Machine builders who drill and mill small aluminium and plastic housings want to buy the moving part of the station ready made. We supply them with a three-axis linear module system that carries a small milling spindle. It stands on their machine bed and works on upright faces beside it. They bolt it down, plug in their own cabinet and set up their own program. They have no staff to align guides, and they want wear parts greased without dismantling.

The station runs two shifts, indoors, dry, in chips and dust, behind a locked guard. The raised axis must stay up when power is cut.

Our shop mills, turns, grinds, saws, welds, prints plastics and works sheet metal. Castings, forgings, mouldings, extrusions, coatings and motion components come from regular suppliers.

| Item | Target or limit |
|---|---|
| Yearly volume | 120 systems |
| Working travel: along the bed / upward / towards the work | at least 750 / 170 / 170 mm |
| Speed, each axis | 250 mm/s |
| Payload on the last axis, spindle included | 5 kg |
| Thrust along the tool | 200 N |
| Spindle | 0.75 kW, 24,000 rpm, 6 mm shanks |
| Space over all travel: length / width / height | 1,750 / 800 / 900 mm |
| Mass | 65 kg at most |
| Bed | flat, M6 bolts in two rows 80 mm apart |
| Cabinet cable | ends in a size 24B female insert |
| Electrical safety | protective bonding to EN 60204-1 |
| Manufacturing cost | €6,000 at most |

The designer's answer:

**What the tool asks of the machine**

X runs along the bed, Z upward and Y towards the work. At the top of Z the tool is 504 mm above the bed, about 470 mm above the X rails. The 200 N thrust therefore rolls the X carriage with 200 × 0.47 = 94 Nm. The harder case is a crash in which the Y motor stalls at its peak of 3,600 N: 3,600 × 0.47 = 1,700 Nm. The guides are sized for that, though the Y coupling slips at half of it.

**One arm, not a gantry**

A gantry would share the roll moment between two bases. But it needs that second long base, and its far leg stands where the work is loaded. I choose a cantilever: a base module, a column on its carriage, and an arm on the column's carriage. The spindle lies along the arm. The price is the roll moment above.

The motors sit in line with their screws. Folding them back would need belts and pulleys, and the space limits don't ask for it as drawn. Moving the spindle forward, as required below, reopens the question for Y.

**Whip sets the long screw's lead**

At 250 mm/s a 10 mm lead turns at 1,500 rpm and a 5 mm lead at 3,000 rpm. The longest free length of the 20 mm screw is about 1,094 mm. With a 17 mm root its limit is 15.1 × 10⁷ × 17 / 1,094² = 2,100 rpm. Cut down to 750 mm travel, the limit is still below 2,800 rpm, so the 5 mm lead fails. X gets 20 × 10.

The X stepper gives 2.4 Nm at that speed: 2π × 2.4 × 0.9 / 0.010 = 1,350 N. Bringing about 34 kg to speed in 0.1 s takes 85 N, plus what the rotor and screw take. The motor is larger than the load needs, but one 86 mm frame on all axes lets one coupling housing serve all three.

The cost limit settles rolled screws rather than ground ones, and closed-loop steppers rather than servos.

**A narrow guide and the stall**

Two size 15 rails stand 54 mm apart inside the 100 mm base, with four runner blocks of 24 kN static load. They bear 2 × 24 kN × 0.054 m = 2,600 Nm of roll against 1,700. One rail lies against a milled shoulder. The other has 0.5 mm of room and is tightened while the carriage is run along it. That belongs to our assembly, so the buyer has no guides to align.

**The same flat module twice**

Column and arm could be two sizes, the arm lighter. That means two extrusion dies and two sets of end blocks at 120 a year each. One module, 110 × 50 mm with a 408 mm profile, serves both and doubles the lots.

Its 16 × 5 screw gives 2π × 1.3 × 0.9 / 0.005, about 1,450 N up to 1,500 rpm. At full speed, 3,000 rpm, I expect about half. The arm, head and payload weigh about 18 kg, or 177 N, so that is enough.

A bracket 113 mm high ties the column to a foot plate. Two dowels in upright slots hold the column square while it stands on the plate.

**Holding the arm without power**

A ball screw runs back under load. The arm turns it with 18 × 9.81 × 0.005 / 2π = 0.14 Nm. A spring-applied brake of 0.62 Nm, 48 mm across, sits on the screw inside the housing's 52 mm bore. It acts on the screw itself, so a failed coupling doesn't drop the arm. X and Y are level and have no brake.

**Two slots, two kinds of cover**

Bellows on X would add their folded length at both ends. A stainless strip adds none. It is 0.2 mm thick, lies on magnetic tape and is lifted over the carriage on a radius of 125 mm. Bending stress is 200,000 × 0.2 / 250 = 160 MPa, so it springs flat again.

The flat modules have room only for a 16 mm radius. Steel there would see about 1,250 MPa. Their slots get fabric-faced rubber, 12 × 1 mm.

**Processes at 120 a year**

- The profiles are extruded in 6063, sawn, and milled at ends, rail seats and windows. Steel sections would weigh about three times as much.
- End blocks, slider, saddles and plates are milled from 6061. Castings would need patterns and nearly the same machining.
- The bracket is sliced from its own extrusion. At 100 mm each that is 12 m a year, so one press run must be stocked for years.
- The coupling housing is turned, then its flanges are milled.
- Strip guides are sintered in PA12. Bridge and caps are milled acetal.
- Mast, hanger and tray are laser-cut and bent steel.

**Bought parts and cables**

Motors, screws, rails, bearings, couplings, brake, spindle, switches and energy chains are bought. The chains bend at 48 mm, eight times the 6 mm cables. They run behind the base and between a mast and the arm. The spindle cable crosses the Y stroke in a free loop.

The connector box carries the male 24B insert, so the cabinet's live side stays in the female one. Anodising insulates, so earth wires with toothed terminals bond base, mast, column and arm. The spindle mount stays bare.

**Assembly and service**

1. Rails go into the profiles, then each finished carriage slides on from the drive end.
2. End blocks follow. A dowel and a diamond pin put each block's bearing in line with the rails.
3. Bearings, retaining sleeve, housing, coupling and motor follow. An 11 mm port in the neck reaches the coupling's clamp screw.
4. Strip, table, foot plate, bracket and column go on.
5. The Z plate is screwed to the arm's back, then hung on the column. Spindle and cables come last.

Each ball nut and each runner block is greased through a plugged port in the profile wall. Without ports, the blocks would have only their long-term grease. Their flush nipples sit 28 mm from each block's middle, so the ports stand 120 + 28 = 148 mm to either side of the X carriage's middle, and 60 + 28 = 88 mm on Y and Z. Each carriage is greased in one position. On Y and Z it lies 30 mm from the profile's middle, away from the motor. In the middle, a port under the arm would open onto the hanger's gland and the spindle cable; now it stands 88 - 58 = 30 mm beside the gland's axis. Slots in the base's underside, 80 mm apart, take the bed bolts.

**Check against the brief**

| Target | Verdict |
|---|---|
| Travel | met: 856 / 194 / 194 mm between limit switches; but missed towards the work where a face reaches far towards the column |
| Speed | met by calculation; Y and Z then have about half their force |
| Payload 5 kg | met by calculation; the spindle takes about 2.5 kg of it |
| Thrust 200 N | met: Y gives 1,450 N up to 125 mm/s |
| Spindle | met by the bought unit, ER11 |
| Space | met: 1,561 / 692 / 815 mm, at the worst ends of travel |
| Mass | estimated under 60 kg; to be weighed |
| Bed and cabinet cable | met |
| Arm held without power | met by calculation, fourfold; brake to be tested |
| Greasing without dismantling | met: ball nuts and runner blocks have nipples behind plugged ports |
| Two shifts in dust | to be tested |
| Bonding | to be tested |
| Cost | not costed: parts and shop hours must be added up against the €6,000 before release; the shared module and housing, rolled screws and steppers serve it |

The model doesn't have one change due before release yet: its spindle is still set back, and its arm is still the longer one.

Trade-offs I accept, and what must change before release:

- The arm's end stands ahead of the spindle nose except at the end of the Y stroke. At the limit switch the nose leads by 26 mm. A face that reaches more than 58 mm from the spindle axis towards the column can use only that, plus the tool's own projection. To give 170 mm there, the spindle must stand 144 mm further forward before release, and the arm with its drive must be 36 mm shorter to keep the width within 800 mm. Cutting the travel from 194 to 170 mm gives 24 mm of that. The other 12 mm are still to be worked out, and so is a mount stiffer than the 8 mm plate to carry the spindle that far ahead.
- Stiffness at the tool is untested, and the brief sets no accuracy.
- The X runner blocks clear the profile's floor by only 0.5 mm. Their sizes, and where their nipples sit, must be compared with the supplier's sheet.
- If the couplings didn't slip, each X runner block on the lifted side would pull 1,700 / 0.054 / 2 = 15.7 kN in a Y stall at the top of Z. With the spindle moved forward, its nose reaches 0.41 m from the base's middle, and a Z stall would pull as hard, since the spindle also stands 167 mm along X from the carriage's middle: 3,600 × 0.41 / 0.054 / 2 + 3,600 / 4 + 3,600 × 0.167 / 0.24 / 2 = 15.8 kN. The rail's M5 screws stand 60 mm apart, so one may take most of that, which is about its yield load even in class 12.9. The manual tells the buyer to limit the current of the Y and Z motors. The buyer's cabinet sets that, so both drives also have a friction clutch, 44 mm across, in the coupling's motor hub. It slips at 1.6 Nm, above the 1.3 Nm that the motors give at 1,500 rpm and half their peak, which halves the larger pull to 7.9 kN; its torque is to be tested, and its sizes must be compared with the supplier's sheet. After a slip the axis must be homed, as its encoder sits on the motor.
- The fixed bearings' axial limit in a stall must be confirmed with their supplier.

design.py (build123d, millimetres) builds the pieces and their assembly, and ends with product, the parts list, where each made piece names the folder of its shop programs. Its other words: bodies: what moves as one, the first standing still; joins: how the copies of a body hold; joints: a tree, each at 0 in the pose drawn; stops: copies that meet at the end of a range; couples: gears, screws, belts and cables; cables: drawn only; order: each copy with the way it comes from, and how far; show: about six seconds of the product at work; stands: false if it is held, hung or bolted down; mounted: what a wall, door or bench holds; slings: cloth or cord fast to two bodies; bends: pressed aside as the other moves; in_place: wound, tied or threaded where it sits; carries: the load of its use; yearly: how many are made in a year; spec: the ratings, loads, sizes and flows of such a product; drives: what moves each axis; tools: tool points with their payload; unit: two parts of one bought reducer or screw. Part 1 of 4:

FILE: design.py
"""Three-axis linear module system: a 100 mm base module (X), a column (Z) and an arm (Y) of one flat module, and a milling spindle."""

import math
from functools import cache
from typing import NamedTuple

from build123d import *


# ------------------------------------------------------------------ screws and holes
PITCH = {3: 0.5, 4: 0.7, 5: 0.8, 6: 1.0, 35: 1.5}
CLEARANCE = {3: 3.4, 4: 4.5, 5: 5.5, 6: 6.6}
COUNTERBORE = {3: 6.5, 4: 8, 5: 9.5, 6: 11}
CAP_HEAD = {3: (5.5, 2.5), 4: (7, 3), 5: (8.5, 4), 6: (10, 5)}  # ISO 4762: head, key
BUTTON_HEAD = {3: (5.7, 1.65, 2), 4: (7.6, 2.2, 2.5), 5: (9.5, 2.75, 3), 6: (10.5, 3.3, 4)}  # ISO 7380: head, height, key
SUNK_HEAD = 2.24  # ISO 10642: head over thread
DRILL_POINT, LARGEST_DRILL = 140, 20  # larger holes are milled, and end flat
LEAD_IN, SUNK_UNDER, BARB = 0.5, 0.3, 0.3  # chamfer of a fit; a countersunk head below the face; barb of a rubber stem
DOWEL, SMALL_DOWEL, PRESS = 6, 4, 0.02  # an m6 dowel slides in a hole reamed to its size, and is pressed into one this much smaller
BIG_PIN, SMALL_PIN = (DOWEL, 16, 0.6), (SMALL_DOWEL, 12, 0.4)  # across, length, chamfer
# Of two pins in reamed holes, the second is a diamond pin: it only keeps the piece from turning, and lets the holes' distance be 0.045 off.
DIAMOND_PLAY, DIAMOND_LAND, DIAMOND_ANGLE = 0.02, {DOWEL: 1, SMALL_DOWEL: 0.8}, 30  # its head under the hole's size; width of its two lands; slope of its four flats
PX, NX, PY, NY, UP, DOWN = (1, 0, 0), (-1, 0, 0), (0, 1, 0), (0, -1, 0), (0, 0, 1), (0, 0, -1)
ABOVE, BELOW = (Align.CENTER, Align.CENTER, Align.MIN), (Align.CENTER, Align.CENTER, Align.MAX)


class Holes(NamedTuple):
    """Like holes that are drilled one way. kind: clear, tap, ream, flat or seat (a bored fit)."""
    kind: str
    d: float
    at: list  # where they enter
    way: tuple
    depth: float
    through: bool = False
    head_d: float = 0  # counterbore, or countersink if it has no depth
    head_depth: float = 0

    @property
    def core(self):
        """The drill: its diameter and the depth of its full width."""
        if self.kind == "tap":
            return round(self.d - PITCH[self.d], 2), self.depth + (0 if self.through else 1.7 * PITCH[self.d])
        if self.kind == "ream":
            return round(self.d) - 0.2, self.depth + (0 if self.through else 0.5)
        return self.d, self.depth


def clear(m, at, way, depth, sunk=0, head_d=None):
    return Holes("clear", CLEARANCE[m], at, way, depth, True, (head_d or COUNTERBORE[m]) if sunk else 0, sunk)


def countersunk(m, at, way, depth):
    return Holes("clear", CLEARANCE[m], at, way, depth, True, SUNK_HEAD * m + 2 * SUNK_UNDER)


def tapped(m, at, way, grip):
    """Blind, for a screw that goes in by grip."""
    return Holes("tap", m, at, way, round(grip + 1.6 * PITCH[m], 1))


def tapped_through(m, at, way, depth):
    return Holes("tap", m, at, way, depth, True)


def pressed(d, at, way, depth, through=False):
    return Holes("ream", d - PRESS, at, way, depth, through)


def grid(xs, ys, zs):
    return [(x, y, z) for x in xs for y in ys for z in zs]


def both(v):
    return (-v, v)


def mirrored(half):
    """A whole outline from the half that lies right of the middle."""
    return [*half, *((-a, b) for a, b in reversed(half))]


def on_circle(d, angles):
    return [(d / 2 * math.cos(math.radians(a)), d / 2 * math.sin(math.radians(a))) for a in angles]


def mouths(holes, down=0.0):
    """A place at each hole, down below its mouth, with z pointing out of it."""
    out = -Vector(holes.way)
    return [Plane(origin=Vector(p) - out * down, z_dir=out).location for p in holes.at]


def seats(holes):
    """Where the heads of the screws bear."""
    return mouths(holes, holes.head_depth)


def drill(*sets):
    """Cuts sets of holes into the part that is being built."""
    for h in sets:
        core_d, core_depth = h.core
        lead = {"ream": 0.3, "seat": LEAD_IN}.get(h.kind, 0)
        side = [(h.d / 2 + lead, 0), (h.d / 2, lead)] if lead else [(h.d / 2, 0)]
        if h.head_depth:
            side = [(h.head_d / 2, 0), (h.head_d / 2, h.head_depth), (h.d / 2, h.head_depth)]
        elif h.head_d:
            side = [(h.head_d / 2, 0), (h.d / 2, (h.head_d - h.d) / 2)]
        side.append((h.d / 2, h.depth))
        if h.kind in ("tap", "ream") and not h.through:
            tip = core_d / 2 / math.tan(math.radians(DRILL_POINT / 2)) * (core_d <= LARGEST_DRILL)
            side += [(core_d / 2, h.depth), (core_d / 2, core_depth), (0, core_depth + tip)]
        else:
            side.append((0, h.depth))
        cutter = Solid.revolve(Face(Wire.make_polygon([(0, 0, 0), *((r, 0, -z) for r, z in side)])), 360, Axis.Z)
        with Locations(*mouths(h)):
            add(cutter, mode=Mode.SUBTRACT)


def slab(xs, ys, zs, mode=Mode.ADD):
    """A box between three pairs of limits, in the part that is being built."""
    with Locations((sum(xs) / 2, sum(ys) / 2, sum(zs) / 2)):
        Box(abs(xs[1] - xs[0]), abs(ys[1] - ys[0]), abs(zs[1] - zs[0]), mode=mode)


def outline(points, plane, radii=(), voids=(), ports=()):
    """A sketch through points; radii: (corners, radius) pairs; voids: outlines inside it; ports: (centre, diameter)."""
    with BuildSketch(plane) as s:
        Polygon(*points, align=None)
        for corners, r in radii:
            fillet([v for v in s.vertices() if any(math.dist((v.X, v.Y), c) < 1e-4 for c in corners)], r)
        for void in voids:
            Polygon(*void, align=None, mode=Mode.SUBTRACT)
        for centre, d in ports:
            with Locations(centre):
                Circle(d / 2, mode=Mode.SUBTRACT)
    return s.sketch


def turned(points):
    """The half section of a round piece, as (radius, z)."""
    return outline(points, Plane.XZ)


def wave_angle(rise, span, flank):
    """The slope of a straight flank between two arcs whose radii add up to span."""
    return math.degrees(math.acos((span - rise) / math.hypot(span, flank)) - math.atan(flank / span))


def wave(start, s, radii, angle, flank):
    """Arc, flank and arc toward side s, in the line that is being built; gives their end."""
    first = JernArc(start, (s, 0), radii[0], s * angle)
    straight = Line(first @ 1, first @ 1 + (first % 1) * flank)
    return JernArc(straight @ 1, first % 1, radii[1], -s * angle) @ 1


def hexagon(across, z):
    with BuildSketch(Plane.XY.offset(z)) as s:
        RegularPolygon(across / 2, 6, major_radius=False)
    return s.sketch


# ------------------------------------------------------------------ the drive of a module: z runs along the screw, from the drive block's outer face to the motor
class Drive(NamedTuple):
    screw_d: float
    lead: float
    bearing: tuple  # fixed pair: bore, outside, width, outside of the inner ring
    floating: tuple  # the same, of the floating bearing
    clip: tuple  # DIN 6799: groove, outside, thickness
    lock_nut: tuple  # outside, length
    end_d: float
    key: tuple  # DIN 6885: width, depth in the shaft, length
    hub: tuple  # jaw coupling: outside, length, gap between the hubs
    hub_screw: tuple  # thread, length, distance from the axis, seat before the slit
    nut: tuple  # DIN 69051: body, its length, flange, across its flats, bolt circle, screw
    motor_l: float
    slip: tuple = (0, 0)  # friction clutch in the motor hub: outside, length


BIG = Drive(20, 10, (15, 32, 9, 20.4), (15, 32, 9, 20.4), (10, 20, 1.2), (24, 8.6), 12, (4, 2.5, 14), (40, 17, 16), (5, 16, 13.5, 5), (36, 44, 58, 44, 47, 6), 124)
SMALL = Drive(16, 5, (12, 28, 8, 17.1), (10, 26, 8, 15.1), (7, 14, 0.9), (21, 7.6), 10, (3, 1.8, 12), (30, 14, 12), (3, 10, 11, 3), (28, 32, 48, 40, 38, 5), 82, (44, 14))
BEARING_SUNK, SPACER_L, RING_GAP = 15, 3, 0.6
JOURNAL_PRESS = 0.01  # the floating journal is m5
FLOAT_SUNK, FLOAT_PLAY, FLOAT_POCKET = 4, 0.8, 20  # the floating bearing in the idle block
NUT_FLANGE_T, NUT_ANGLES = 10, (0, 45, 135, 180, 225, 315)  # DIN 69051
OIL_D, OIL_ANGLE, OIL_OUT = 3, 22.5, 3.5  # the nut is ordered with its oil hole in the flange's seating face: across, where, how far outside the body
PILOT_D, PILOT_L, PILOT_ROOM, PILOT_PLAY, SLEEVE_BORE_UNDER = 32, 3, 4, 0.04, 5  # the retaining sleeve centres the housing
SLEEVE_THREAD, SLEEVE_THREAD_Z, SLEEVE_TAP, SLEEVE_NOTCH = 35, (-6.5, -0.5), 9, (4, 2)  # M35x1.5; the notches for its spanner: width, depth

MOTOR_W, MOTOR_FLANGE_T, MOTOR_CORNER, MOTOR_SIDE, MOTOR_LID_T = 86, 10, 4, 55, 1
MOTOR_HOLES, MOTOR_PILOT, MOTOR_SHAFT, MOTOR_KEY = 69.6, (73, 2), (14, 32), (5, 2)  # NEMA 34
MOTOR_SOCKETS = (38, 16)  # M12 sockets for power (K-coded) and encoder (A-coded), from the rear end
PLUG_RISE, PLUG_TAIL, M8_TAIL = 17, 28, 23

HOUSING_L, HOUSING_FOOT_T, HOUSING_FLANGE_T, HOUSING_CHAMFER, NECK_D = 92, 16, 15, 4, 63
HOUSING_BORE, HOUSING_FLOOR, HOUSING_HOLE = 52, 12, 27
HOUSING_BOLTS = on_circle(42, (30, 150, 210, 330))
BRAKE_D, BRAKE_L, BRAKE_BORE, BRAKE_DISC, BRAKE_BOLTS, BRAKE_KEY = 48, 16, 18, (34, 3), on_circle(40, (90, 270)), (15, 8)
PORT_D, PORT_PLUG = 11, (2.5, 14, 1)  # ports for a grease nozzle or a hexagon key; the plug's stem and head
ACCESS_X, ACCESS_Z, BRAKE_LEAD_Z, BRAKE_LEAD_D, GROMMET_D = 12, 37.5, 22, 2, 6  # in the far side of the neck
ACCESS_SPOT, ACCESS_PLUG = (15, 4), (5, 14, 1.5)  # the spot face that the plug's flange stops on; its stem and flange
GROMMET, GROMMET_SUNK = (6, GROMMET_D, 3), 2.4  # its stem and head

HOUSING_SCREWS = clear(5, [(x, y, HOUSING_FLOOR) for x, y in HOUSING_BOLTS], DOWN, HOUSING_FLOOR, 5.5)
HOUSING_BRAKE_TAPS = tapped_through(3, [(x, y, 0) for x, y in BRAKE_BOLTS], UP, HOUSING_FLOOR)
HOUSING_MOTOR_TAPS = tapped(5, grid(both(MOTOR_HOLES / 2), both(MOTOR_HOLES / 2), [HOUSING_L]), DOWN, 10)
HOUSING_KEY_PORT = Holes("flat", PORT_D, [(ACCESS_X, -NECK_D / 2, ACCESS_Z)], PY, 14, False, *ACCESS_SPOT)
HOUSING_LEAD_HOLE = Holes("flat", GROMMET_D, [(ACCESS_X, -NECK_D / 2, BRAKE_LEAD_Z)], PY, 11)
HOUSING_SIDE_HOLES = [HOUSING_KEY_PORT, HOUSING_LEAD_HOLE]
MOTOR_SCREWS = clear(5, grid(both(MOTOR_HOLES / 2), both(MOTOR_HOLES / 2), [MOTOR_FLANGE_T]), DOWN, MOTOR_FLANGE_T)  # heads
BRAKE_SCREWS = clear(3, [(x, y, HOUSING_FLOOR + BRAKE_L) for x, y in BRAKE_BOLTS], DOWN, BRAKE_L)
SHAFT_END = HOUSING_L - MOTOR_SHAFT[1]

# ------------------------------------------------------------------ base module: x along it from the idle end, z from the bed
BASE_W, BASE_H, BASE_L, BASE_SHOULDER, BASE_AXIS = 100, 108, 1236, (8, 3), 71
IDLE_T, IDLE_H, IDLE_SHOULDER, DRIVE_T, DRIVE_H = 40, 120, (10, 2.5), 60, 119
IDLE_POCKET, IDLE_POCKET_R = (32, 56, 18), 6.5
DRIVE_GROOVE = (41, 66, 3, 3)  # across the drive block's top: from the inner face, length, width, depth
BASE_PORTS = [(s * y, z) for y, z in ((35.5, 12.5), (38, 102.5)) for s in (-1, 1)]
SIDE_SLOTS, SIDE_LINES, LINE_DEPTH = (15.5, 91.5), (32, 65), 1
SLOT_W, SLOT_LIP, SLOT_DEPTH, SLOT_ROOM = 5.4, 1.8, 7, 10.4  # T-slots for M5 nuts and switches
# The robot is bolted to its bed by M6 screws in two T-slots of the underside. Nuts or bolt heads go in through a window near each end of each slot.
FLOOR_ROW, FLOOR_SLOT, FLOOR_WINDOW, FLOOR_WINDOW_X = 40, (6.4, 2.5, 7.5), (32, 12, 3), 570  # slot: mouth, lip, depth; window: length, width, depth
BASE_INSIDE, BASE_ROOF, BASE_MOUTH, BASE_WALL = 64, 98, 40, 3
BASE_BAY, BASE_FLOOR, BASE_VOID = (93, 22.5, 57.5), (15, 19), (28, 4, 15)  # room for the runner blocks and void under it: width, floor, roof; the floor between the rails
BASE_PINS = (22, 11)  # pins that put the end blocks' bearings in line with the rails
TAPE_W, TAPE_T, TAPE_Y = 4, 1.5, 23.5  # magnetic tapes
STRIP_W, STRIP_T = 54, 0.2
STRIP_Z = BASE_H - STRIP_T
STRIP_TOP, STRIP_FLAT, STRIP_R, STRIP_FLANK, STRIP_END_R = 120.5, 66, 125, 2, 0.6  # the strip's way through the carriage
STRIP_SPAN = 2 * STRIP_R + STRIP_T
STRIP_ANGLE = wave_angle(STRIP_TOP - STRIP_Z, STRIP_SPAN, STRIP_FLANK)
BAR, BAR_Z = (56, 9, 3), 113.3
BASE_END = IDLE_T + BASE_L
CARRIAGE_X, X_STROKE = 640, 880  # with a buffer squashed flat, the cap is still 2.6 from the clamp bar's screw
X_RANGE = [IDLE_T + (BASE_L + s * X_STROKE) / 2 - CARRIAGE_X for s in (-1, 1)]


class Guide(NamedTuple):
    """Two rails and four runner blocks. The rail at -y lies against a shoulder; the other is screwed tight while the carriage is run along it."""
    length: float
    row: float  # rails from the middle
    seat: float  # height of the rail seat
    spread: float  # runner blocks from the carriage's middle


RAIL_W, RAIL_H, RAIL_PITCH, RAIL_SUNK, RAIL_THREAD, RAIL_FLOAT = 15, 13, 60, 5.3, 8, 0.5  # size 15
BLOCK_W, BLOCK_H, BLOCK_L, BLOCK_BODY_L, BLOCK_UNDER, BLOCK_ROW, BLOCK_THREAD = 34, 24, 64.4, 48, 3, 13, 7  # its runner block
BLOCK_NIPPLE = (28, 13.5)  # flush nipples in the sides of its end caps: from its middle, high
BIG_GUIDE, SMALL_GUIDE = Guide(1230, 27, 20, 120), Guide(406, 33.5, 10, 60)


def rail_stations(g):
    count = int(g.length // RAIL_PITCH) + 1
    return [(k - (count - 1) / 2) * RAIL_PITCH for k in range(count)]


def rail_holes(g):
    """The base's rails are tapped from below, the others counterbored."""
    if g is BIG_GUIDE:
        return Holes("tap", 5, grid(rail_stations(g), [0], [0]), UP, RAIL_THREAD, True)
    return clear(4, grid(rail_stations(g), [0], [RAIL_H]), DOWN, RAIL_H, RAIL_SUNK)


def rail_seat(g):
    """Across both seats, from shoulder to shoulder."""
    return -g.row - RAIL_W / 2, g.row + RAIL_W / 2 + RAIL_FLOAT


def block_stations(g):
    return [x + dx for x in both(g.spread) for dx in both(BLOCK_ROW)]


def block_ports(g, middle, face, wall, *spot):
    """In both side walls, over the runner blocks' outer nipples while the carriage stands at middle."""
    xs = [middle + x for x in both(g.spread + BLOCK_NIPPLE[0])]
    return [Holes("clear", PORT_D, grid(xs, [s * face], [g.seat + BLOCK_NIPPLE[1]]), (0, -s, 0), wall, True, *spot) for s in (-1, 1)]


def oil_hole(d):
    """From the nut's axis."""
    return on_circle(d.nut[0] + 2 * OIL_OUT, [OIL_ANGLE])[0]


def oil_way(d, x, height, nipple):
    """In a nut holder: from the nut's oil hole to the nipple's thread."""
    y, z = oil_hole(d)
    at = nipple.at[0]
    return [Holes("flat", OIL_D, [(x, y, height + z)], NX, x - at[0] + 1), Holes("flat", nipple.core[0], [at], NY, round(at[1] - y + 0.5, 1)), nipple]


def nut_bolts(d, x, height):
    return [(x, y, height + z) for y, z in on_circle(d.nut[4], NUT_ANGLES)]


def fixed_end(d, x, height, thickness, turn):
    """Holes from a drive block's outer face: way for the screw, thread for the retaining sleeve, bearing seat, threads for the housing."""
    bolts = [(x, b, height + a) if turn else (x, a, height + b) for a, b in HOUSING_BOLTS]
    sleeve = Holes("tap", SLEEVE_THREAD, [(x, 0, height)], NX, SLEEVE_TAP)
    step = sleeve.core[1]
    return [Holes("flat", d.bearing[1] - 6, [(x, 0, height)], NX, thickness, True), sleeve, Holes("seat", d.bearing[1], [(x - step, 0, height)], NX, BEARING_SUNK + 2 * d.bearing[2] - step), tapped(5, bolts, NX, 10)]


def floating_end(d, height):
    """Holes from an idle block's inner face: room for the screw's end, and the seat that the bearing slides in."""
    return [Holes("flat", d.floating[1] - 8, [(0, 0, height)], NX, FLOAT_POCKET), Holes("seat", d.floating[1], [(0, 0, height)], NX, FLOAT_SUNK + d.floating[2] + FLOAT_PLAY)]


# The X carriage: x from its middle.
SLIDER_L, SLIDER_W, SLIDER_END_TOP, SLIDER_TOP, SLIDER_NECK, SLIDER_CHANNEL = 336, 60, 88, 96, 38, (21.5, 82.5)
SLIDER_FLANGE, SLIDER_LIP, SLIDER_POCKET, SLIDER_POCKET_R = (91, 56), 2.5, (74, 66), 10.5  # flange: width, top; the lips that locate the runner blocks; room for the nut
HEAD_L, HEAD_W, HEAD_TOP = 128, 80, 123
SLIDER_FOOT = BIG_GUIDE.seat + BLOCK_H
HOLDER_L, HOLDER_FOOT, HOLDER_SHOULDER, HOLDER_TENON, HOLDER_TOP, HOLDER_R = 36, 48, 93, 34, 104, 6.5
TABLE_L, TABLE_FOOT, TABLE_TOP = 244, 109, 143
TABLE_SLOT = (126, 8, 2.5, 13, 5)  # T-slot for M6 nuts: height, width, lip, room, its depth
TUNNEL_W, TUNNEL_FLOOR, PLAY = 56, 118, 0.5  # the strip's way across the slider's head, over 9 of metal
CAP_L, CAP_FLAT, CAP_KNEE, CAP_FOOT = 38, 15, 126, BASE_H + PLAY
CAP_RELIEF, CAP_RELIEF_W, CAP_RELIEF_R, CAP_SCREW = (24, 3.5), 62, 5.5, (33, 129)
BRIDGE_L, BRIDGE_FOOT, BRIDGE_PLAY = 192, 114, 0.2
BIG_BUFFER, BIG_BUFFER_HEAD, BIG_BUFFER_AT, BUFFER_SUNK = 12, 20, (21, 55), 8  # a pair stops the slide from full speed and peak force in 7 of their 10
BIG_BUFFER_OUT = (BASE_L - X_STROKE - SLIDER_L) / 2
BIG_MAGNET, SMALL_MAGNET = (10, 15), (8, 15)  # N42, lying along the switches; with rails and nut beside them they give these 7 to 9 mT
MAGNET_X, GREASE_X, BIG_GREASE_Z = (BIG_MAGNET[1] - HOLDER_L) / 2, 4, 79  # the nipple faces the gap between the chain's two runs

BASE_RAIL_SCREWS = clear(5, grid(rail_stations(BIG_GUIDE), both(BIG_GUIDE.row), [0]), UP, BIG_GUIDE.seat, 6.5)
BASE_END_TAPS = [Holes("tap", 6, [(s * BASE_L / 2, y, z) for y, z in BASE_PORTS], (-s, 0, 0), 20, True) for s in (-1, 1)]
BASE_END_PINS = [Holes("ream", DOWEL, grid([s * BASE_L / 2], both(BASE_PINS[0]), BASE_PINS[1:]), (-s, 0, 0), 9) for s in (-1, 1)]
BASE_GREASE_PORT = Holes("clear", PORT_D, [(CARRIAGE_X + GREASE_X - IDLE_T - BASE_L / 2, BASE_W / 2, BIG_GREASE_Z)], NY, (BASE_W - BASE_INSIDE) / 2, True)
BASE_BLOCK_PORTS = block_ports(BIG_GUIDE, CARRIAGE_X - IDLE_T - BASE_L / 2, BASE_W / 2, (BASE_W - BASE_BAY[0]) / 2, ACCESS_SPOT[0], LINE_DEPTH + 0.1)  # spot-faced below the line in the wall
END_GRIP = 33
IDLE_SCREWS = clear(6, [(-IDLE_T, y, z) for y, z in BASE_PORTS], PX, IDLE_T, IDLE_T - END_GRIP)
IDLE_BUFFERS = Holes("flat", BIG_BUFFER, grid([0], both(BIG_BUFFER_AT[0]), BIG_BUFFER_AT[1:]), NX, BUFFER_SUNK)
IDLE_PINS = pressed(DOWEL, grid([0], both(BASE_PINS[0]), BASE_PINS[1:]), NX, 8)
IDLE_HOLES = [IDLE_SCREWS, IDLE_BUFFERS, IDLE_PINS, *floating_end(BIG, BASE_AXIS), tapped_through(4, [(0, 0, BAR_Z)], NX, IDLE_T - IDLE_POCKET[0])]
DRIVE_SCREWS = clear(6, [(DRIVE_T, y, z) for y, z in BASE_PORTS], NX, DRIVE_T, DRIVE_T - END_GRIP)
DRIVE_BUFFERS, DRIVE_PINS = IDLE_BUFFERS._replace(way=PX), IDLE_PINS._replace(way=PX)
DRIVE_HOLES = [DRIVE_SCREWS, DRIVE_BUFFERS, DRIVE_PINS, *fixed_end(BIG, DRIVE_T, BASE_AXIS, DRIVE_T, True), tapped(4, [(0, 0, BAR_Z)], PX, 7)]

TABLE_BOLTS, FOOT_BOLTS, FOOT_ROW, FOOT_PINS = ((-51, -17, 17, 51), both(34)), (-34, 0, 34), 36, 95
HOLDER_BOLTS, BRIDGE_BOLTS = (both(9), both(9)), (both(45), [0])
SLIDER_INNER_SCREWS = clear(4, grid(block_stations(BIG_GUIDE), both(BIG_GUIDE.row - BLOCK_ROW), [SLIDER_END_TOP]), DOWN, SLIDER_END_TOP - SLIDER_FOOT, 4)
SLIDER_OUTER_SCREWS = clear(4, grid(block_stations(BIG_GUIDE), both(BIG_GUIDE.row + BLOCK_ROW), SLIDER_FLANGE[1:]), DOWN, SLIDER_FLANGE[1] - SLIDER_FOOT, 7)
SLIDER_HOLDER_SCREWS = clear(5, grid(*HOLDER_BOLTS, [TUNNEL_FLOOR]), DOWN, TUNNEL_FLOOR - HOLDER_TOP, 5.5)
SLIDER_HOLES = [SLIDER_INNER_SCREWS, SLIDER_OUTER_SCREWS, SLIDER_HOLDER_SCREWS, Holes("ream", DOWEL, [(0, 0, HOLDER_TOP)], UP, 9),
                tapped_through(6, grid(*TABLE_BOLTS, [HEAD_TOP]), DOWN, HEAD_TOP - TABLE_FOOT), tapped(3, grid(*BRIDGE_BOLTS, [TUNNEL_FLOOR]), DOWN, 8)]
BIG_MAGNET_HOLE = Holes("flat", BIG_MAGNET[0] + 0.1, [(-HOLDER_L / 2, 23.5, 86.5)], PX, BIG_MAGNET[1])
BIG_GREASE_TAP = tapped(5, [(GREASE_X, SLIDER_W / 2, BIG_GREASE_Z)], NY, 6)
HOLDER_PIN = pressed(DOWEL, [(0, 0, HOLDER_TOP)], DOWN, 8)  # centres the nut between the rails
BIG_HOLDER_HOLES = [Holes("seat", BIG.nut[0], [(HOLDER_L / 2, 0, BASE_AXIS)], NX, HOLDER_L, True), tapped(6, nut_bolts(BIG, HOLDER_L / 2, BASE_AXIS), NX, 10),
                    tapped(5, grid(*HOLDER_BOLTS, [HOLDER_TOP]), DOWN, 11.5), HOLDER_PIN, BIG_MAGNET_HOLE, *oil_way(BIG, HOLDER_L / 2, BASE_AXIS, BIG_GREASE_TAP)]
BRIDGE_SCREWS = countersunk(3, grid(*BRIDGE_BOLTS, [STRIP_TOP]), DOWN, STRIP_TOP - TUNNEL_FLOOR)
TABLE_SCREWS = clear(6, grid(*TABLE_BOLTS, [TABLE_TOP]), DOWN, TABLE_TOP - HEAD_TOP, 8)
TABLE_PINS = pressed(DOWEL, grid([-FOOT_PINS], both(FOOT_ROW), [TABLE_TOP]), DOWN, 8)
TABLE_HOLES = [TABLE_SCREWS, TABLE_PINS, tapped(6, grid(FOOT_BOLTS, both(FOOT_ROW), [TABLE_TOP]), DOWN, 12.5),
               *(tapped(4, grid([s * TABLE_L / 2], both(CAP_SCREW[0]), CAP_SCREW[1:]), (-s, 0, 0), 11) for s in (-1, 1))]
CAP_SCREWS = clear(4, grid([CAP_L], both(CAP_SCREW[0]), CAP_SCREW[1:]), NX, CAP_L, 9)

# Foot plate (x from the carriage's middle) and column bracket (from the column's back, on the plate).
FOOT_T, FOOT_REAR, COLUMN_BACK = 14, 106, 6
FOOT_TOP = TABLE_TOP + FOOT_T
BRACKET_H, BRACKET_CREST, BRACKET_TOE, BRACKET_BACK, WINDOW_TOE, WINDOW_H, WINDOW_R = 113, 13, 77, 18, 65, 86, 1
BRACKET_LONG, BRACKET_TOES, BRACKET_PINS = ([9], both(10)), ([69.5], both(FOOT_ROW)), ([9], both(40))
BRACKET_LOW, BRACKET_ACCESS_D = (22, 23), 22  # screws into the column's idle block: across, high


def under_bracket(rows):
    return grid([COLUMN_BACK + x for x in rows[0]], rows[1], [FOOT_TOP])


FOOT_SCREWS = clear(6, grid(FOOT_BOLTS, both(FOOT_ROW), [FOOT_TOP]), DOWN, FOOT_T, 6.5)
FOOT_BRACKET_PINS = pressed(DOWEL, under_bracket(BRACKET_PINS), DOWN, 8)
FOOT_MAST_TAP = tapped(6, [(66, BASE_W / 2, TABLE_TOP + FOOT_T / 2)], NY, 7)
FOOT_HOLES = [FOOT_SCREWS, FOOT_BRACKET_PINS, Holes("ream", DOWEL, grid(both(FOOT_PINS), both(FOOT_ROW), [FOOT_TOP]), DOWN, FOOT_T, True),
              tapped_through(6, under_bracket(BRACKET_LONG), DOWN, FOOT_T), tapped_through(5, under_bracket(BRACKET_TOES), DOWN, FOOT_T), FOOT_MAST_TAP]

# ------------------------------------------------------------------ flat module (column and arm): x along it from its middle to the motor, z from its back
MODULE_W, MODULE_H, MODULE_L, MODULE_AXIS, END_T, STROKE = 110, 50, 408, 25, 38, 210
MODULE_EDGE_R, MODULE_BAND, BAND_DEPTH = 2, (8, 42), 0.6
ROW, GAP_W, LIP_T = SMALL_GUIDE.row, 10, 2  # the two slots, and the rails under them
MODULE_INSIDE, MODULE_FLOOR, TROUGH, BOSS_FOOT, BOSS_EDGE = 104, 11, (14.5, 4), 42.8, 43.3  # the carriage keeps 1 or more from every extruded face
SWITCH_SLOT, SWITCH_ROOM = 24, 7.4  # T-slots in the back
REAR_PORTS, FRONT_PORTS, COVER_PORTS, COVER_BOSS = (47, 6), (47, 46), (20, 46), 7.4
END_COUNTERBORE, END_SUNK, END_SIDE_X, END_SIDE_TAPS, END_SIDE_DIMPLES = 10, 6, 6.5, (16, 32), (6, 44)
END_PINS = (37, 5)  # pins that put the end blocks' bearings in line with the rails
DUST_L, DUST_W, DUST_T, DUST_STRETCH, LUG_L, LUG_FOOT = MODULE_L - 1, 12, 1, 0.5, 7, 35  # each end of a strip is drawn out to its screw; the lugs stop the saddle 6 into its buffer
DUST_Z = MODULE_H - LIP_T - DUST_T
DUST_LOW, DUST_FLAT, DUST_R, DUST_FLANK, DUST_PLAY = 43.3, 68, 16, 1.5, 0.2  # the strip's way through a saddle
DUST_ANGLE = wave_angle(DUST_Z - DUST_LOW, 2 * DUST_R, DUST_FLANK)
SADDLE_L, SADDLE_W, SADDLE_FOOT_TOP, SADDLE_BRIDGE, SADDLE_NOTCH = 172, 35, 41.8, (17.6, 47), 56
SADDLE_TUNNEL, SADDLE_LIP = (13, DUST_LOW + DUST_T + DUST_PLAY, 142), (2.5, 3)  # tunnel: width, roof, length; the lip that locates the runner blocks: thick, deep
LEG_W, LEG_L, LEG_TOP = 8, 132, 54
GUIDE_ROOF_END, GUIDE_SCREW, GUIDE_END, GUIDE_FLOOR = 74.5, 80, 85.5, 1.5  # a strip guide, from the saddle's middle
SADDLE_FOOT = SMALL_GUIDE.seat + BLOCK_H
WING_L, WING_W, WING_FOOT, WING_TOP, WING_R = 24, 101, 24, 35.5, 4.5  # the nut holder
WING_BELLY = ((13.5, 5.5), (19, 11), (24.5, 11))
WING_BACK = 2 * ROW - SADDLE_BRIDGE[0]  # its shoulders set the saddles' gauge
PLATE_L, PLATE_FOOT, PLATE_TOP, PLATE_BOLTS, PLATE_SPARE = 174, 51, 65, (30, 60), 74
SMALL_BUFFER, SMALL_BUFFER_AT = 8, (20.5, 38)
SMALL_BUFFER_OUT = (MODULE_L - STROKE - SADDLE_L) / 2
Z_AT, Y_AT = 56, -95  # the carriages from the middle of their modules
COLUMN_MIDDLE = FOOT_TOP + END_T + MODULE_L / 2
ARM_BOLTS, ARM_PINS, BRACKET_BOLTS, HUB_BOX_X, HANGER_BOLTS, GREASE_Z = 45, 20, -150, 165, (68, 83, 98), 31  # holes in the back and the far side
COLUMN_PINS_X, COLUMN_EARTH_X = (-191, -137), -90

COLUMN_PINS = pressed(DOWEL, grid(COLUMN_PINS_X, [-ROW], [0]), UP, SMALL_GUIDE.seat, True)
MODULE_HOLES = [tapped_through(4, grid(rail_stations(SMALL_GUIDE), both(ROW), [0]), UP, SMALL_GUIDE.seat),
                tapped_through(6, grid((BRACKET_BOLTS, *both(ARM_BOLTS), HUB_BOX_X), both(ROW), [0]), UP, SMALL_GUIDE.seat),
                tapped_through(5, grid((COLUMN_EARTH_X, *HANGER_BOLTS), [ROW], [0]), UP, SMALL_GUIDE.seat), COLUMN_PINS,
                Holes("ream", DOWEL, [(s * ARM_PINS, s * ROW, 0) for s in (-1, 1)], UP, SMALL_GUIDE.seat, True)]
GREASE_AT = -30  # where the carriage stands to be greased: keeps the arm's lower ports clear of the hanger's gland
MODULE_GREASE_PORT = Holes("clear", PORT_D, [(GREASE_AT, MODULE_W / 2 - BAND_DEPTH, GREASE_Z)], NY, (MODULE_W - MODULE_INSIDE) / 2, True)
MODULE_BLOCK_PORTS = block_ports(SMALL_GUIDE, GREASE_AT, MODULE_W / 2 - BAND_DEPTH, (MODULE_W - MODULE_INSIDE) / 2)


def port_taps(m, port):
    return [Holes("tap", m, grid([s * MODULE_L / 2], both(port[0]), port[1:]), (-s, 0, 0), 16, True) for s in (-1, 1)]


MODULE_END_TAPS, COVER_END_TAPS = port_taps(5, REAR_PORTS) + port_taps(4, FRONT_PORTS), port_taps(4, COVER_PORTS)
MODULE_END_PINS = [Holes("ream", SMALL_DOWEL, grid([s * MODULE_L / 2], both(END_PINS[0]), END_PINS[1:]), (-s, 0, 0), 7) for s in (-1, 1)]


def end_screws(s):
    """Of an end block that lies on side s of the profile's end: M5 at the back, M4 at the front, M4 of the cover."""
    return [clear(m, grid([s * END_T], both(y), [z]), (-s, 0, 0), END_T, END_SUNK, END_COUNTERBORE) for m, (y, z) in ((5, REAR_PORTS), (4, FRONT_PORTS), (4, COVER_PORTS))]


def end_buffers(s):
    return Holes("flat", SMALL_BUFFER, grid([0], both(SMALL_BUFFER_AT[0]), SMALL_BUFFER_AT[1:]), (s, 0, 0), BUFFER_SUNK)


def end_pins(s):
    return pressed(SMALL_DOWEL, grid([0], both(END_PINS[0]), END_PINS[1:]), (s, 0, 0), 6)


def end_holes(s):
    sides = [tapped(5, grid([s * END_SIDE_X], [t * MODULE_W / 2], END_SIDE_TAPS), (0, -t, 0), 7) for t in (-1, 1)]
    return [*end_screws(s), end_buffers(s), end_pins(s), *sides, tapped_through(3, grid([-s * LUG_L / 2], both(ROW), [DUST_Z]), DOWN, DUST_Z - LUG_FOOT)]


END_IDLE_HOLES = [*end_holes(-1), *floating_end(SMALL, MODULE_AXIS), tapped(6, grid([BRACKET_LOW[1] - END_T], both(BRACKET_LOW[0]), [0]), UP, 12)]
END_DRIVE_HOLES = [*end_holes(1), *fixed_end(SMALL, END_T, MODULE_AXIS, END_T, False),
                   *(Holes("flat", 5, grid([END_SIDE_X], [t * MODULE_W / 2], END_SIDE_DIMPLES), (0, -t, 0), 4) for t in (-1, 1))]
DUST_SCREWS = clear(3, grid(both((MODULE_L - LUG_L) / 2), [0], [DUST_Z + DUST_T]), DOWN, DUST_T)

# A saddle: y from its rail, with the ball screw on the side of -y.
WING_BOLTS, SADDLE_SUNK = both(7), 4
SADDLE_BLOCK_SCREWS = clear(4, grid(block_stations(SMALL_GUIDE), both(BLOCK_ROW), [SADDLE_FOOT_TOP]), DOWN, SADDLE_FOOT_TOP - SADDLE_FOOT, SADDLE_SUNK)
SADDLE_WING_SCREWS = clear(4, grid(WING_BOLTS, [BLOCK_ROW], [SADDLE_FOOT_TOP]), DOWN, SADDLE_FOOT_TOP - WING_TOP, SADDLE_SUNK)
SADDLE_OPEN_SEATS = [*block_stations(SMALL_GUIDE), *WING_BOLTS]  # the outer row's counterbores (DIN 974) open to the side, where they would leave only a skin
PLATE_STATIONS = [s * x for x in PLATE_BOLTS for s in (-1, 1)]
SADDLE_HOLES = [SADDLE_BLOCK_SCREWS, SADDLE_WING_SCREWS, tapped_through(5, grid(PLATE_STATIONS, [0], [LEG_TOP]), DOWN, LEG_TOP - SADDLE_TUNNEL[1]),
                tapped_through(3, grid(both(GUIDE_SCREW), [0], [SADDLE_FOOT_TOP]), DOWN, SADDLE_FOOT_TOP - SADDLE_FOOT)]
GUIDE_SCREWS = clear(3, [(GUIDE_SCREW, 0, SADDLE_BRIDGE[1])], DOWN, SADDLE_BRIDGE[1] - SADDLE_FOOT_TOP, SADDLE_BRIDGE[1] - SADDLE_FOOT_TOP - GUIDE_FLOOR)
SMALL_MAGNET_HOLES = Holes("flat", SMALL_MAGNET[0] + 0.1, grid([-WING_L / 2], both(19.5), [16]), PX, SMALL_MAGNET[1])
SMALL_GREASE_TAP = tapped(5, [(0, WING_W / 2, GREASE_Z)], NY, 6)
SMALL_HOLDER_HOLES = [Holes("seat", SMALL.nut[0], [(WING_L / 2, 0, MODULE_AXIS)], NX, WING_L, True), tapped(5, nut_bolts(SMALL, WING_L / 2, MODULE_AXIS), NX, 10), SMALL_MAGNET_HOLES,
                      tapped_through(4, grid(WING_BOLTS, both(ROW + BLOCK_ROW), [WING_TOP]), DOWN, WING_TOP - WING_FOOT), *oil_way(SMALL, WING_L / 2, MODULE_AXIS, SMALL_GREASE_TAP)]

PLATE_T, LEG_PLAY = PLATE_TOP - PLATE_FOOT, 0.1
PLATE_HOLES = [tapped_through(6, grid((*both(PLATE_SPARE), 0), both(ROW), [PLATE_TOP]) + grid(both(PLATE_SPARE), [0], [PLATE_TOP]), DOWN, PLATE_T),
               *(tapped(5, grid([s * PLATE_L / 2], both(ROW), [59]), (-s, 0, 0), 5) for s in (-1, 1))]
Z_PLATE_SCREWS = clear(5, grid(both(PLATE_BOLTS[1]), both(ROW), [PLATE_TOP]), DOWN, PLATE_TOP - LEG_TOP, 5.5)
Y_PLATE_SCREWS = Z_PLATE_SCREWS._replace(at=grid(PLATE_STATIONS, both(ROW), [PLATE_TOP]))
ARM_SCREWS = clear(6, grid(both(ROW), both(ARM_BOLTS), [PLATE_FOOT]), UP, PLATE_T, 7.5)
Z_PLATE_PINS = pressed(DOWEL, [(-s * ROW, s * ARM_PINS, PLATE_TOP) for s in (-1, 1)], DOWN, 8)
Z_PLATE_HOLES = [*PLATE_HOLES, Z_PLATE_SCREWS, ARM_SCREWS, Z_PLATE_PINS]
MOUNT_T, MOUNT_EDGE, MOUNT_END, MOUNT_ROW, SPINDLE_BOLTS = 8, -20, 83, 46, ((-70, 30), both(11))
MOUNT_TOP = PLATE_TOP + MOUNT_T
MOUNT_BOLTS = (-PLATE_BOLTS[1], 0, PLATE_BOLTS[1])
Y_PLATE_PINS = pressed(DOWEL, grid(both(PLATE_BOLTS[0]), [MOUNT_ROW], [PLATE_TOP]), DOWN, 8)
Y_PLATE_HOLES = [*PLATE_HOLES, Y_PLATE_SCREWS, Y_PLATE_PINS, tapped_through(6, grid(MOUNT_BOLTS, [MOUNT_ROW], [PLATE_TOP]), DOWN, PLATE_T)]
MOUNT_SCREWS = clear(6, grid(MOUNT_BOLTS, [MOUNT_ROW], [MOUNT_TOP]) + [(PLATE_SPARE, 0, MOUNT_TOP)], DOWN, MOUNT_T)
SPINDLE_SCREWS = countersunk(6, grid(*SPINDLE_BOLTS, [PLATE_TOP]), UP, MOUNT_T)
MOUNT_HOLES = [MOUNT_SCREWS, SPINDLE_SCREWS, Y_PLATE_PINS._replace(d=DOWEL, way=UP, depth=MOUNT_T, through=True)]

BRACKET_HIGH = COLUMN_MIDDLE + BRACKET_BOLTS - FOOT_TOP
# The column stands on the foot plate; its two dowels, in upright slots of the bracket, hold it square.
BRACKET_SLOT, BRACKET_SLOTS = (8, DOWEL + PRESS, 9), [(y, COLUMN_MIDDLE + x - FOOT_TOP) for x, y, _ in COLUMN_PINS.at]  # length, width, depth
BRACKET_LONG_SCREWS = clear(6, grid(*BRACKET_LONG, [BRACKET_H]), DOWN, BRACKET_H, BRACKET_H - 68)
BRACKET_TOE_SCREWS = clear(5, grid(*BRACKET_TOES, [22]), DOWN, 22, 17)
BRACKET_HIGH_SCREWS = clear(6, grid([29], both(ROW), [BRACKET_HIGH]), NX, 29, 18.5)
BRACKET_LOW_SCREWS = clear(6, grid([BRACKET_BACK], both(BRACKET_LOW[0]), BRACKET_LOW[1:]), NX, BRACKET_BACK)
BRACKET_ACCESS = Holes("flat", BRACKET_ACCESS_D, grid([BRACKET_TOE - 6], both(BRACKET_LOW[0]), BRACKET_LOW[1:]), NX, 30, True)
BRACKET_HOLES = [BRACKET_LONG_SCREWS, BRACKET_TOE_SCREWS, BRACKET_HIGH_SCREWS, BRACKET_LOW_SCREWS, BRACKET_ACCESS, Holes("ream", DOWEL, grid(*BRACKET_PINS, [0]), UP, 9)]

# ------------------------------------------------------------------ spindle: z from its rear end to the collet, x away from its foot
SPINDLE_REAR = 66  # from the middle of the Y carriage
SPINDLE_FOOT, SPINDLE_FACE, SPINDLE_FOOT_W = 35, 29, 44
SPINDLE_SECTION = [(SPINDLE_FACE, 31.5), (7, 36), (-14, 34), (-SPINDLE_FOOT, SPINDLE_FOOT_W / 2)]
SPINDLE_FINS, SPINDLE_CAP_END, FIN_PITCH, FIN_GAP, FIN_ROOT_D = (38, 175), 205, 7, 3.5, 58
SPINDLE_BEVEL, NOSE_RING, NOSE_HUB = 3, (52, 3), (20, 8)  # the front cap's edge; the nose ring and its hub: across, high
SPINDLE_SHAFT_D, COLLET_NUT, SPINDLE_L = 14, (19, 17, 19), 237  # ER11 nut: outside, flats, length
TERMINAL_W, TERMINAL_H, TERMINAL_Z, TERMINAL_WALL, SPINDLE_GLAND = 57, 31, 42, 2.5, (16, 21, 30)
GLAND_X, GLAND_THREAD, M12_GLAND = SPINDLE_FACE + TERMINAL_H / 2, 8, (12, 16.8, 22)
EARTH_STUD = (SPINDLE_FACE + 8, 18, TERMINAL_Z + 42)  # its tip, in the terminal box
COLLET_D, COLLET_L, COLLET_TAPER, COLLET_NOSE, COLLET_BORE = 11.5, 18, (7.8, 13), (8, 3), 6  # ER11 (DIN 6499): each cone's small end and length
COLLET_END = SPINDLE_L - 1
COLLET_START = COLLET_END - COLLET_L
SPINDLE_END = COLLET_START + COLLET_TAPER[1]

# ------------------------------------------------------------------ cable ways, all behind the base and the column
TRAY_T, SHEET_T, SHEET_CORNER = 1.5, 3, 4  # tray; mast and hanger; radius of their free corners. Each is bent to a radius of its thickness.
CABLE_D, EARTH_D = 6, 3.5
LANES = {"z signal": 64, "z power": 70.5, "y signal": 77, "y power": 83.5, "spindle": 90, "earth": 96}
CHAIN_R, CHAIN_H, CHAIN_PITCH, CHAIN_SIDE, CHAIN_BAR, CHAIN_PIN = 48, 19, 20, 4, (8, 2), 6  # the bend is 8 cable diameters; a crossbar's width and thickness
CHAIN_END, CHAIN_BOLT, CHAIN_BOLT_IN = (10, 24, 32, 2), 17, 6  # an end bracket, from its pivot: its plate's start and end, its tie teeth's end; the plate's thickness


class Chain(NamedTuple):
    inside: float  # width
    links: int
    y: float
    fixed: float  # the pivots of its two ends, along its axis
    moving: float

    @property
    def legs(self):
        """The straight runs, from the bend to the fixed and the moving end."""
        straight, apart = self.links * CHAIN_PITCH - math.pi * CHAIN_R, self.fixed - self.moving
        return (straight + apart) / 2, (straight - apart) / 2


TRAY_X, TRAY_OUT, TRAY_WALL, TRAY_LIP, TRAY_BOLTS = (350, 870), 107, 24, 10, (380, 520, 660, 800)
HANGER_Y, HANGER_OUT, HANGER_Z, HANGER_GLAND = (60, 108), 70.5, (-88, -10, 27), (88, -72)
MAST_Y, MAST_FOOT_X, MAST_TOP, MAST_FLANGE, MAST_LOBE, MAST_BOLTS = (57, 104), 172, 415, (25, 118, 150, 85), (86, 95, 127), (35, 70)
MAST_FACE, MAST_FLOOR = COLUMN_BACK - PLATE_TOP + HANGER_OUT + 2 * CHAIN_R - SHEET_T, TRAY_T + 2 * CHAIN_R + CHAIN_H
X_CHAIN = Chain(40, 31, 80, 825, CARRIAGE_X + 148)  # along x; it lies in the tray, and its upper run ends under the mast's foot
Z_CHAIN = Chain(25, 14, 86, -MAST_TOP, -COLUMN_MIDDLE - Z_AT - HANGER_Z[2])  # downward; it stands between the mast and the hanger
MAST_TIES = ((65, 98), (240, 365))  # holes for two ties round the cables
MAST_EARTHS = [((LANES["earth"], 300), DOWN), ((72, 315), NY), ((LANES["earth"], 330), UP)]  # from the socket, to the column, to the arm: place, way of the lead
HUB_BOX, HUB_BOX_IN, HUB_BOX_OUT = (20, 86, 12), (-24, -12, 6, 24), (12, 24)
BOX, BOX_AT, BOX_WALL, BOX_LID_T, BOX_BOLTS, BOX_LID_BOLTS = (176, 64, 42), (1040, 34), 3.5, 4, 68, (84, 28)  # the connector box: length, height, depth; its middle
BOX_GLANDS = [(y, z) for z in (12, 31) for y in (19, 0, -19)]  # in each end wall: below the middle, from the back
SOCKET_FLANGE, SOCKET_BOLTS, SOCKET_CUT, SOCKET_BODY, SOCKET_INSERT = (140, 43, 5), (65, 16), (112, 35), (120, 27), (104, 27, 22)  # size 24B, EN 175301-801
SOCKET_PIN, SOCKET_PITCH, SOCKET_POLES = (1.6, 8), 5.4, (16, 4)  # its male insert: a pin's diameter and height; their pitch and number
EARTH_X, EARTH_LUG = 1195, (10, 1.5, 14)  # the base's earth; a ring terminal: across, thick, reach
BASE_SLOT_NUT, TABLE_SLOT_NUT = (5, 10, 4.8), (6, 12.5, 4.5, 2)  # thread, width, height, nose
SWITCH_L, SWITCH_SCREW = 26, -9
SWITCH_MAGNET = (SMALL_MAGNET[1] - WING_L) / 2
# A limit switch answers 12 (X) or 8 (Y, Z) before the buffer, stays on for 6 or more of the buffer's give, and is set by sliding it in its slot.
X_SWITCHES = [CARRIAGE_X + MAGNET_X + x for x in (X_RANGE[0] + 2, X_RANGE[1] - 60, X_RANGE[1] - 2)]  # limit, home, limit
MODULE_SWITCHES = [(SWITCH_MAGNET + x, s * SWITCH_SLOT) for x, s in ((1 - STROKE / 2, -1), (STROKE / 2 - 12, 1), (STROKE / 2 - 1, -1))]
SLOT_WINDOW = (32, 8, 2.5)  # the lips are milled away, so that a switch comes out with the end blocks on: length, width, depth
BASE_WINDOWS = [(x - IDLE_T - BASE_L / 2, SIDE_SLOTS[1]) for x in (X_SWITCHES[0] - SLOT_WINDOW[0], sum(X_SWITCHES[1:]) / 2)]
MODULE_WINDOWS = [(132, y) for y in both(SWITCH_SLOT)]


def chain_bolts(c):
    return both(c.inside / 2 - CHAIN_BOLT_IN)


def stud_holes(c, x, z, way, thickness=SHEET_T):
    """Drilled for the self-clinching M3 studs of a chain's end bracket."""
    return Holes("clear", 3, [(x, c.y + y, z) for y in chain_bolts(c)], way, thickness, True)


def chain_end_holes(c):
    return clear(3, grid([CHAIN_BOLT], chain_bolts(c), CHAIN_END[3:]), DOWN, CHAIN_END[3])


TRAY_SCREWS = clear(5, grid(TRAY_BOLTS, [BASE_W / 2 + TRAY_T], SIDE_SLOTS[:1]), NY, TRAY_T)
TRAY_STUDS = stud_holes(X_CHAIN, X_CHAIN.fixed + CHAIN_BOLT, TRAY_T, DOWN, TRAY_T)
MAST_SCREWS = clear(6, [(x, y + SHEET_T, z) for x, y, z in grid(MAST_BOLTS, [BASE_W / 2], TABLE_SLOT[:1]) + FOOT_MAST_TAP.at], NY, SHEET_T)
MAST_STUDS = [stud_holes(X_CHAIN, X_CHAIN.moving - CARRIAGE_X + CHAIN_BOLT, MAST_FLOOR, UP), stud_holes(Z_CHAIN, MAST_FACE + SHEET_T, MAST_TOP - CHAIN_BOLT, NX)]
MAST_TIE_HOLES = clear(4, grid([MAST_FACE + SHEET_T], MAST_TIES[0], MAST_TIES[1]), NX, SHEET_T)
MAST_EARTH_TAPS = tapped_through(5, [(MAST_FACE + SHEET_T, *at) for at, _ in MAST_EARTHS], NX, SHEET_T)
HANGER_SCREWS = clear(5, grid([SHEET_T], HANGER_BOLTS, [-ROW]), NX, SHEET_T)
HANGER_GLAND_HOLE = Holes("clear", 12.3, [(SHEET_T, *HANGER_GLAND)], NX, SHEET_T, True)
HANGER_KEY_HOLE = Holes("clear", 10, [(0, MODULE_SWITCHES[1][0] + SWITCH_SCREW, -SWITCH_SLOT)], PX, SHEET_T, True)  # over the screw of the home switch
HANGER_STUDS = stud_holes(Z_CHAIN, HANGER_OUT, HANGER_Z[2] - CHAIN_BOLT, NX)
HUB_BOX_SCREWS = clear(6, grid([0], both(ROW), [-HUB_BOX[2]]), UP, HUB_BOX[2], 8)

# The connector box: x along the base from its middle, y downward, z from the base's wall.
BOX_SCREWS = clear(5, grid(both(BOX_BOLTS), [BOX_AT[1] - SIDE_SLOTS[0]], [BOX_WALL]), DOWN, BOX_WALL)
BOX_LID_TAPS = Holes("tap", 4, grid(*map(both, BOX_LID_BOLTS), BOX[2:]), DOWN, 8, True)
BOX_LID_SCREWS = clear(4, grid(*map(both, BOX_LID_BOLTS), [BOX[2] + BOX_LID_T]), DOWN, BOX_LID_T)
SOCKET_TAPS = tapped_through(4, grid(*map(both, SOCKET_BOLTS), [BOX[2] + BOX_LID_T]), DOWN, BOX_LID_T)
SOCKET_SCREWS = clear(4, grid(*map(both, SOCKET_BOLTS), SOCKET_FLANGE[2:]), DOWN, SOCKET_FLANGE[2])
BOX_ENTRIES = [Holes("flat", 12, [(s * BOX[0] / 2, *at) for at in BOX_GLANDS], (-s, 0, 0), GLAND_THREAD, True) for s in (-1, 1)]


# ================================================================== base module
def t_slot(middle, room, mouth=SLOT_W, lip=SLOT_LIP, depth=SLOT_DEPTH):
    """The way round a T-slot, as (along the face, into it)."""
    half = [(mouth / 2, 0), (mouth / 2, lip), (room / 2, lip), (room / 2, depth)]
    return [(middle - a, b) for a, b in half] + [(middle + a, b) for a, b in reversed(half)]


def base_section():
    """The extrusion across y and z: outline, chambers, screw ports."""
    w, inside, mouth = BASE_W / 2, BASE_INSIDE / 2, BASE_MOUTH / 2
    lines = [p for z in SIDE_LINES for p in ((w, z - 1.5), (w - LINE_DEPTH, z), (w, z + 1.5))]
    low, high = ([(w - b, a) for a, b in t_slot(z, SLOT_ROOM)] for z in SIDE_SLOTS)
    tape = [(TAPE_Y + TAPE_W / 2, STRIP_Z), (TAPE_Y + TAPE_W / 2, STRIP_Z - TAPE_T), (TAPE_Y - TAPE_W / 2, STRIP_Z - TAPE_T), (TAPE_Y - TAPE_W / 2, STRIP_Z)]
    bay, floor, roof = BASE_BAY[0] / 2, *BASE_BAY[1:]
    shoulder, seat = BIG_GUIDE.row + RAIL_W / 2 - 0.5, BIG_GUIDE.seat + 1  # with stock for milling
    half = [*t_slot(FLOOR_ROW, SLOT_ROOM, *FLOOR_SLOT), (w - 1, 0), (w, 1), *low, *lines, *high, (w, BASE_H - BASE_SHOULDER[1]), (w - BASE_SHOULDER[0], BASE_H),
            (STRIP_W / 2 + 0.3, BASE_H), (STRIP_W / 2 + 0.3, STRIP_Z), *tape, (mouth, STRIP_Z), (mouth, BASE_ROOF), (inside - 1, BASE_ROOF), (inside, BASE_ROOF - 1),
            (inside, roof + 1), (inside + 1, roof), (bay, roof), (bay, floor), (shoulder, floor), (shoulder, seat), (BASE_FLOOR[0] + 2, seat), BASE_FLOOR]
    a, b, c = inside + BASE_WALL, w - SLOT_DEPTH - BASE_WALL, w - BASE_WALL - 0.5
    chamber = [(a, roof + BASE_WALL), (c, roof + BASE_WALL), (c, 83), (b + 2, 83), (b, 85), (b, 96), (a, 96)]
    void = mirrored([(BASE_VOID[0] / 2, z) for z in BASE_VOID[1:]])
    return mirrored(half), [chamber, [(-y, z) for y, z in reversed(chamber)], void], [(p, 5) for p in BASE_PORTS]


FLOOR_WINDOWS = [(x, y) for x in both(FLOOR_WINDOW_X) for y in both(FLOOR_ROW)]


def make_base_profile():
    rim, chambers, ports = base_section()
    with BuildPart() as p:
        extrude(outline(rim, Plane.YZ, voids=chambers, ports=ports), BASE_L / 2, both=True)
        slab(both(BASE_L / 2), rail_seat(BIG_GUIDE), (BIG_GUIDE.seat, BASE_BAY[1]), Mode.SUBTRACT)  # seats of two size 15 rails
        with BuildSketch():
            with Locations(*FLOOR_WINDOWS):
                SlotOverall(*FLOOR_WINDOW[:2])
        extrude(amount=FLOOR_WINDOW[2], mode=Mode.SUBTRACT)
        with BuildSketch(Plane.XZ.offset(-BASE_W / 2)):
            with Locations(*BASE_WINDOWS):
                SlotOverall(*SLOT_WINDOW[:2])
        extrude(amount=SLOT_WINDOW[2], mode=Mode.SUBTRACT)
        drill(BASE_RAIL_SCREWS, *BASE_END_TAPS, *BASE_END_PINS, BASE_GREASE_PORT, *BASE_BLOCK_PORTS)
    return p.part


IDLE_OUTLINE = mirrored([(BASE_W / 2, 0), (BASE_W / 2, IDLE_H - IDLE_SHOULDER[1]), (BASE_W / 2 - IDLE_SHOULDER[0], IDLE_H)])


def make_base_idle_block():
    length, width, depth = IDLE_POCKET
    with BuildPart() as p:
        extrude(outline(IDLE_OUTLINE, Plane.YZ), IDLE_T, dir=NX)
        with BuildSketch(Plane.XY.offset(IDLE_H)):
            with Locations((-IDLE_T, 0)):
                RectangleRounded(2 * length, width, IDLE_POCKET_R)  # corner radius
        extrude(amount=-depth, mode=Mode.SUBTRACT)
        drill(*IDLE_HOLES)
    return p.part


def make_base_drive_block():
    x, length, width, depth = DRIVE_GROOVE
    with BuildPart() as p:
        slab((0, DRIVE_T), both(BASE_W / 2), (0, DRIVE_H))
        with BuildSketch(Plane.XY.offset(DRIVE_H)):
            with Locations((x, 0)):
                SlotOverall(length, width, rotation=90)
        extrude(amount=-depth, mode=Mode.SUBTRACT)
        drill(*DRIVE_HOLES)
    return p.part


def make_slider():
    with BuildPart() as p:
        slab(both(SLIDER_L / 2), both(SLIDER_FLANGE[0] / 2), (SLIDER_FOOT - SLIDER_LIP, SLIDER_FLANGE[1]))
        slab(both(SLIDER_L / 2), both(BIG_GUIDE.row + BLOCK_W / 2), (SLIDER_FOOT - SLIDER_LIP, SLIDER_FOOT), Mode.SUBTRACT)  # the runner blocks lie against its lips
        slab(both(SLIDER_L / 2), both(SLIDER_W / 2), (SLIDER_FOOT, SLIDER_END_TOP))
        slab(both(HEAD_L / 2), both(SLIDER_W / 2), (SLIDER_END_TOP, SLIDER_TOP))
        slab(both(HEAD_L / 2), both(SLIDER_NECK / 2), (SLIDER_TOP, TABLE_FOOT))
        slab(both(HEAD_L / 2), both(HEAD_W / 2), (TABLE_FOOT, HEAD_TOP))
        slab(both(HEAD_L / 2), both(TUNNEL_W / 2), (TUNNEL_FLOOR, HEAD_TOP), Mode.SUBTRACT)  # tunnel for the strip
        slab(both(SLIDER_L / 2), both(SLIDER_CHANNEL[0] / 2), (SLIDER_FOOT, SLIDER_CHANNEL[1]), Mode.SUBTRACT)  # way for the ball screw
        with BuildSketch(Plane.XY.offset(SLIDER_FOOT)):
            RectangleRounded(*SLIDER_POCKET, SLIDER_POCKET_R)  # room for the nut
        extrude(amount=SLIDER_TOP - SLIDER_FOOT, mode=Mode.SUBTRACT)
        slab(both(HOLDER_L / 2 + 0.025), both(HEAD_W / 2), (SLIDER_TOP, HOLDER_TOP), Mode.SUBTRACT)  # takes the holder's thrust
        drill(*SLIDER_HOLES)
    return p.part


BIG_HOLDER_OUTLINE = mirrored([(SLIDER_W / 2, HOLDER_FOOT), (SLIDER_W / 2, HOLDER_SHOULDER), (HOLDER_TENON / 2, HOLDER_SHOULDER), (HOLDER_TENON / 2, HOLDER_TOP)])
BIG_HOLDER_CORNERS = [(y, HOLDER_SHOULDER) for y in both(HOLDER_TENON / 2)]


def make_base_nut_holder():
    with BuildPart() as p:
        extrude(outline(BIG_HOLDER_OUTLINE, Plane.YZ, [(BIG_HOLDER_CORNERS, HOLDER_R)]), HOLDER_L / 2, both=True)
        drill(*BIG_HOLDER_HOLES)
    return p.part


def make_table():
    z, width, lip, room, depth = TABLE_SLOT
    along, w = both(TABLE_L / 2), BASE_W / 2
    with BuildPart() as p:
        slab(along, both(w), (TABLE_FOOT, TABLE_TOP))
        slab(along, both(HEAD_W / 2 + 0.05), (TABLE_FOOT, HEAD_TOP), Mode.SUBTRACT)  # sits over the slider's head
        for s in (-1, 1):
            slab(along, (s * w, s * (w - lip)), (z - width / 2, z + width / 2), Mode.SUBTRACT)
            slab(along, (s * (w - lip), s * (w - lip - depth)), (z - room / 2, z + room / 2), Mode.SUBTRACT)
        drill(*TABLE_HOLES)
    return p.part
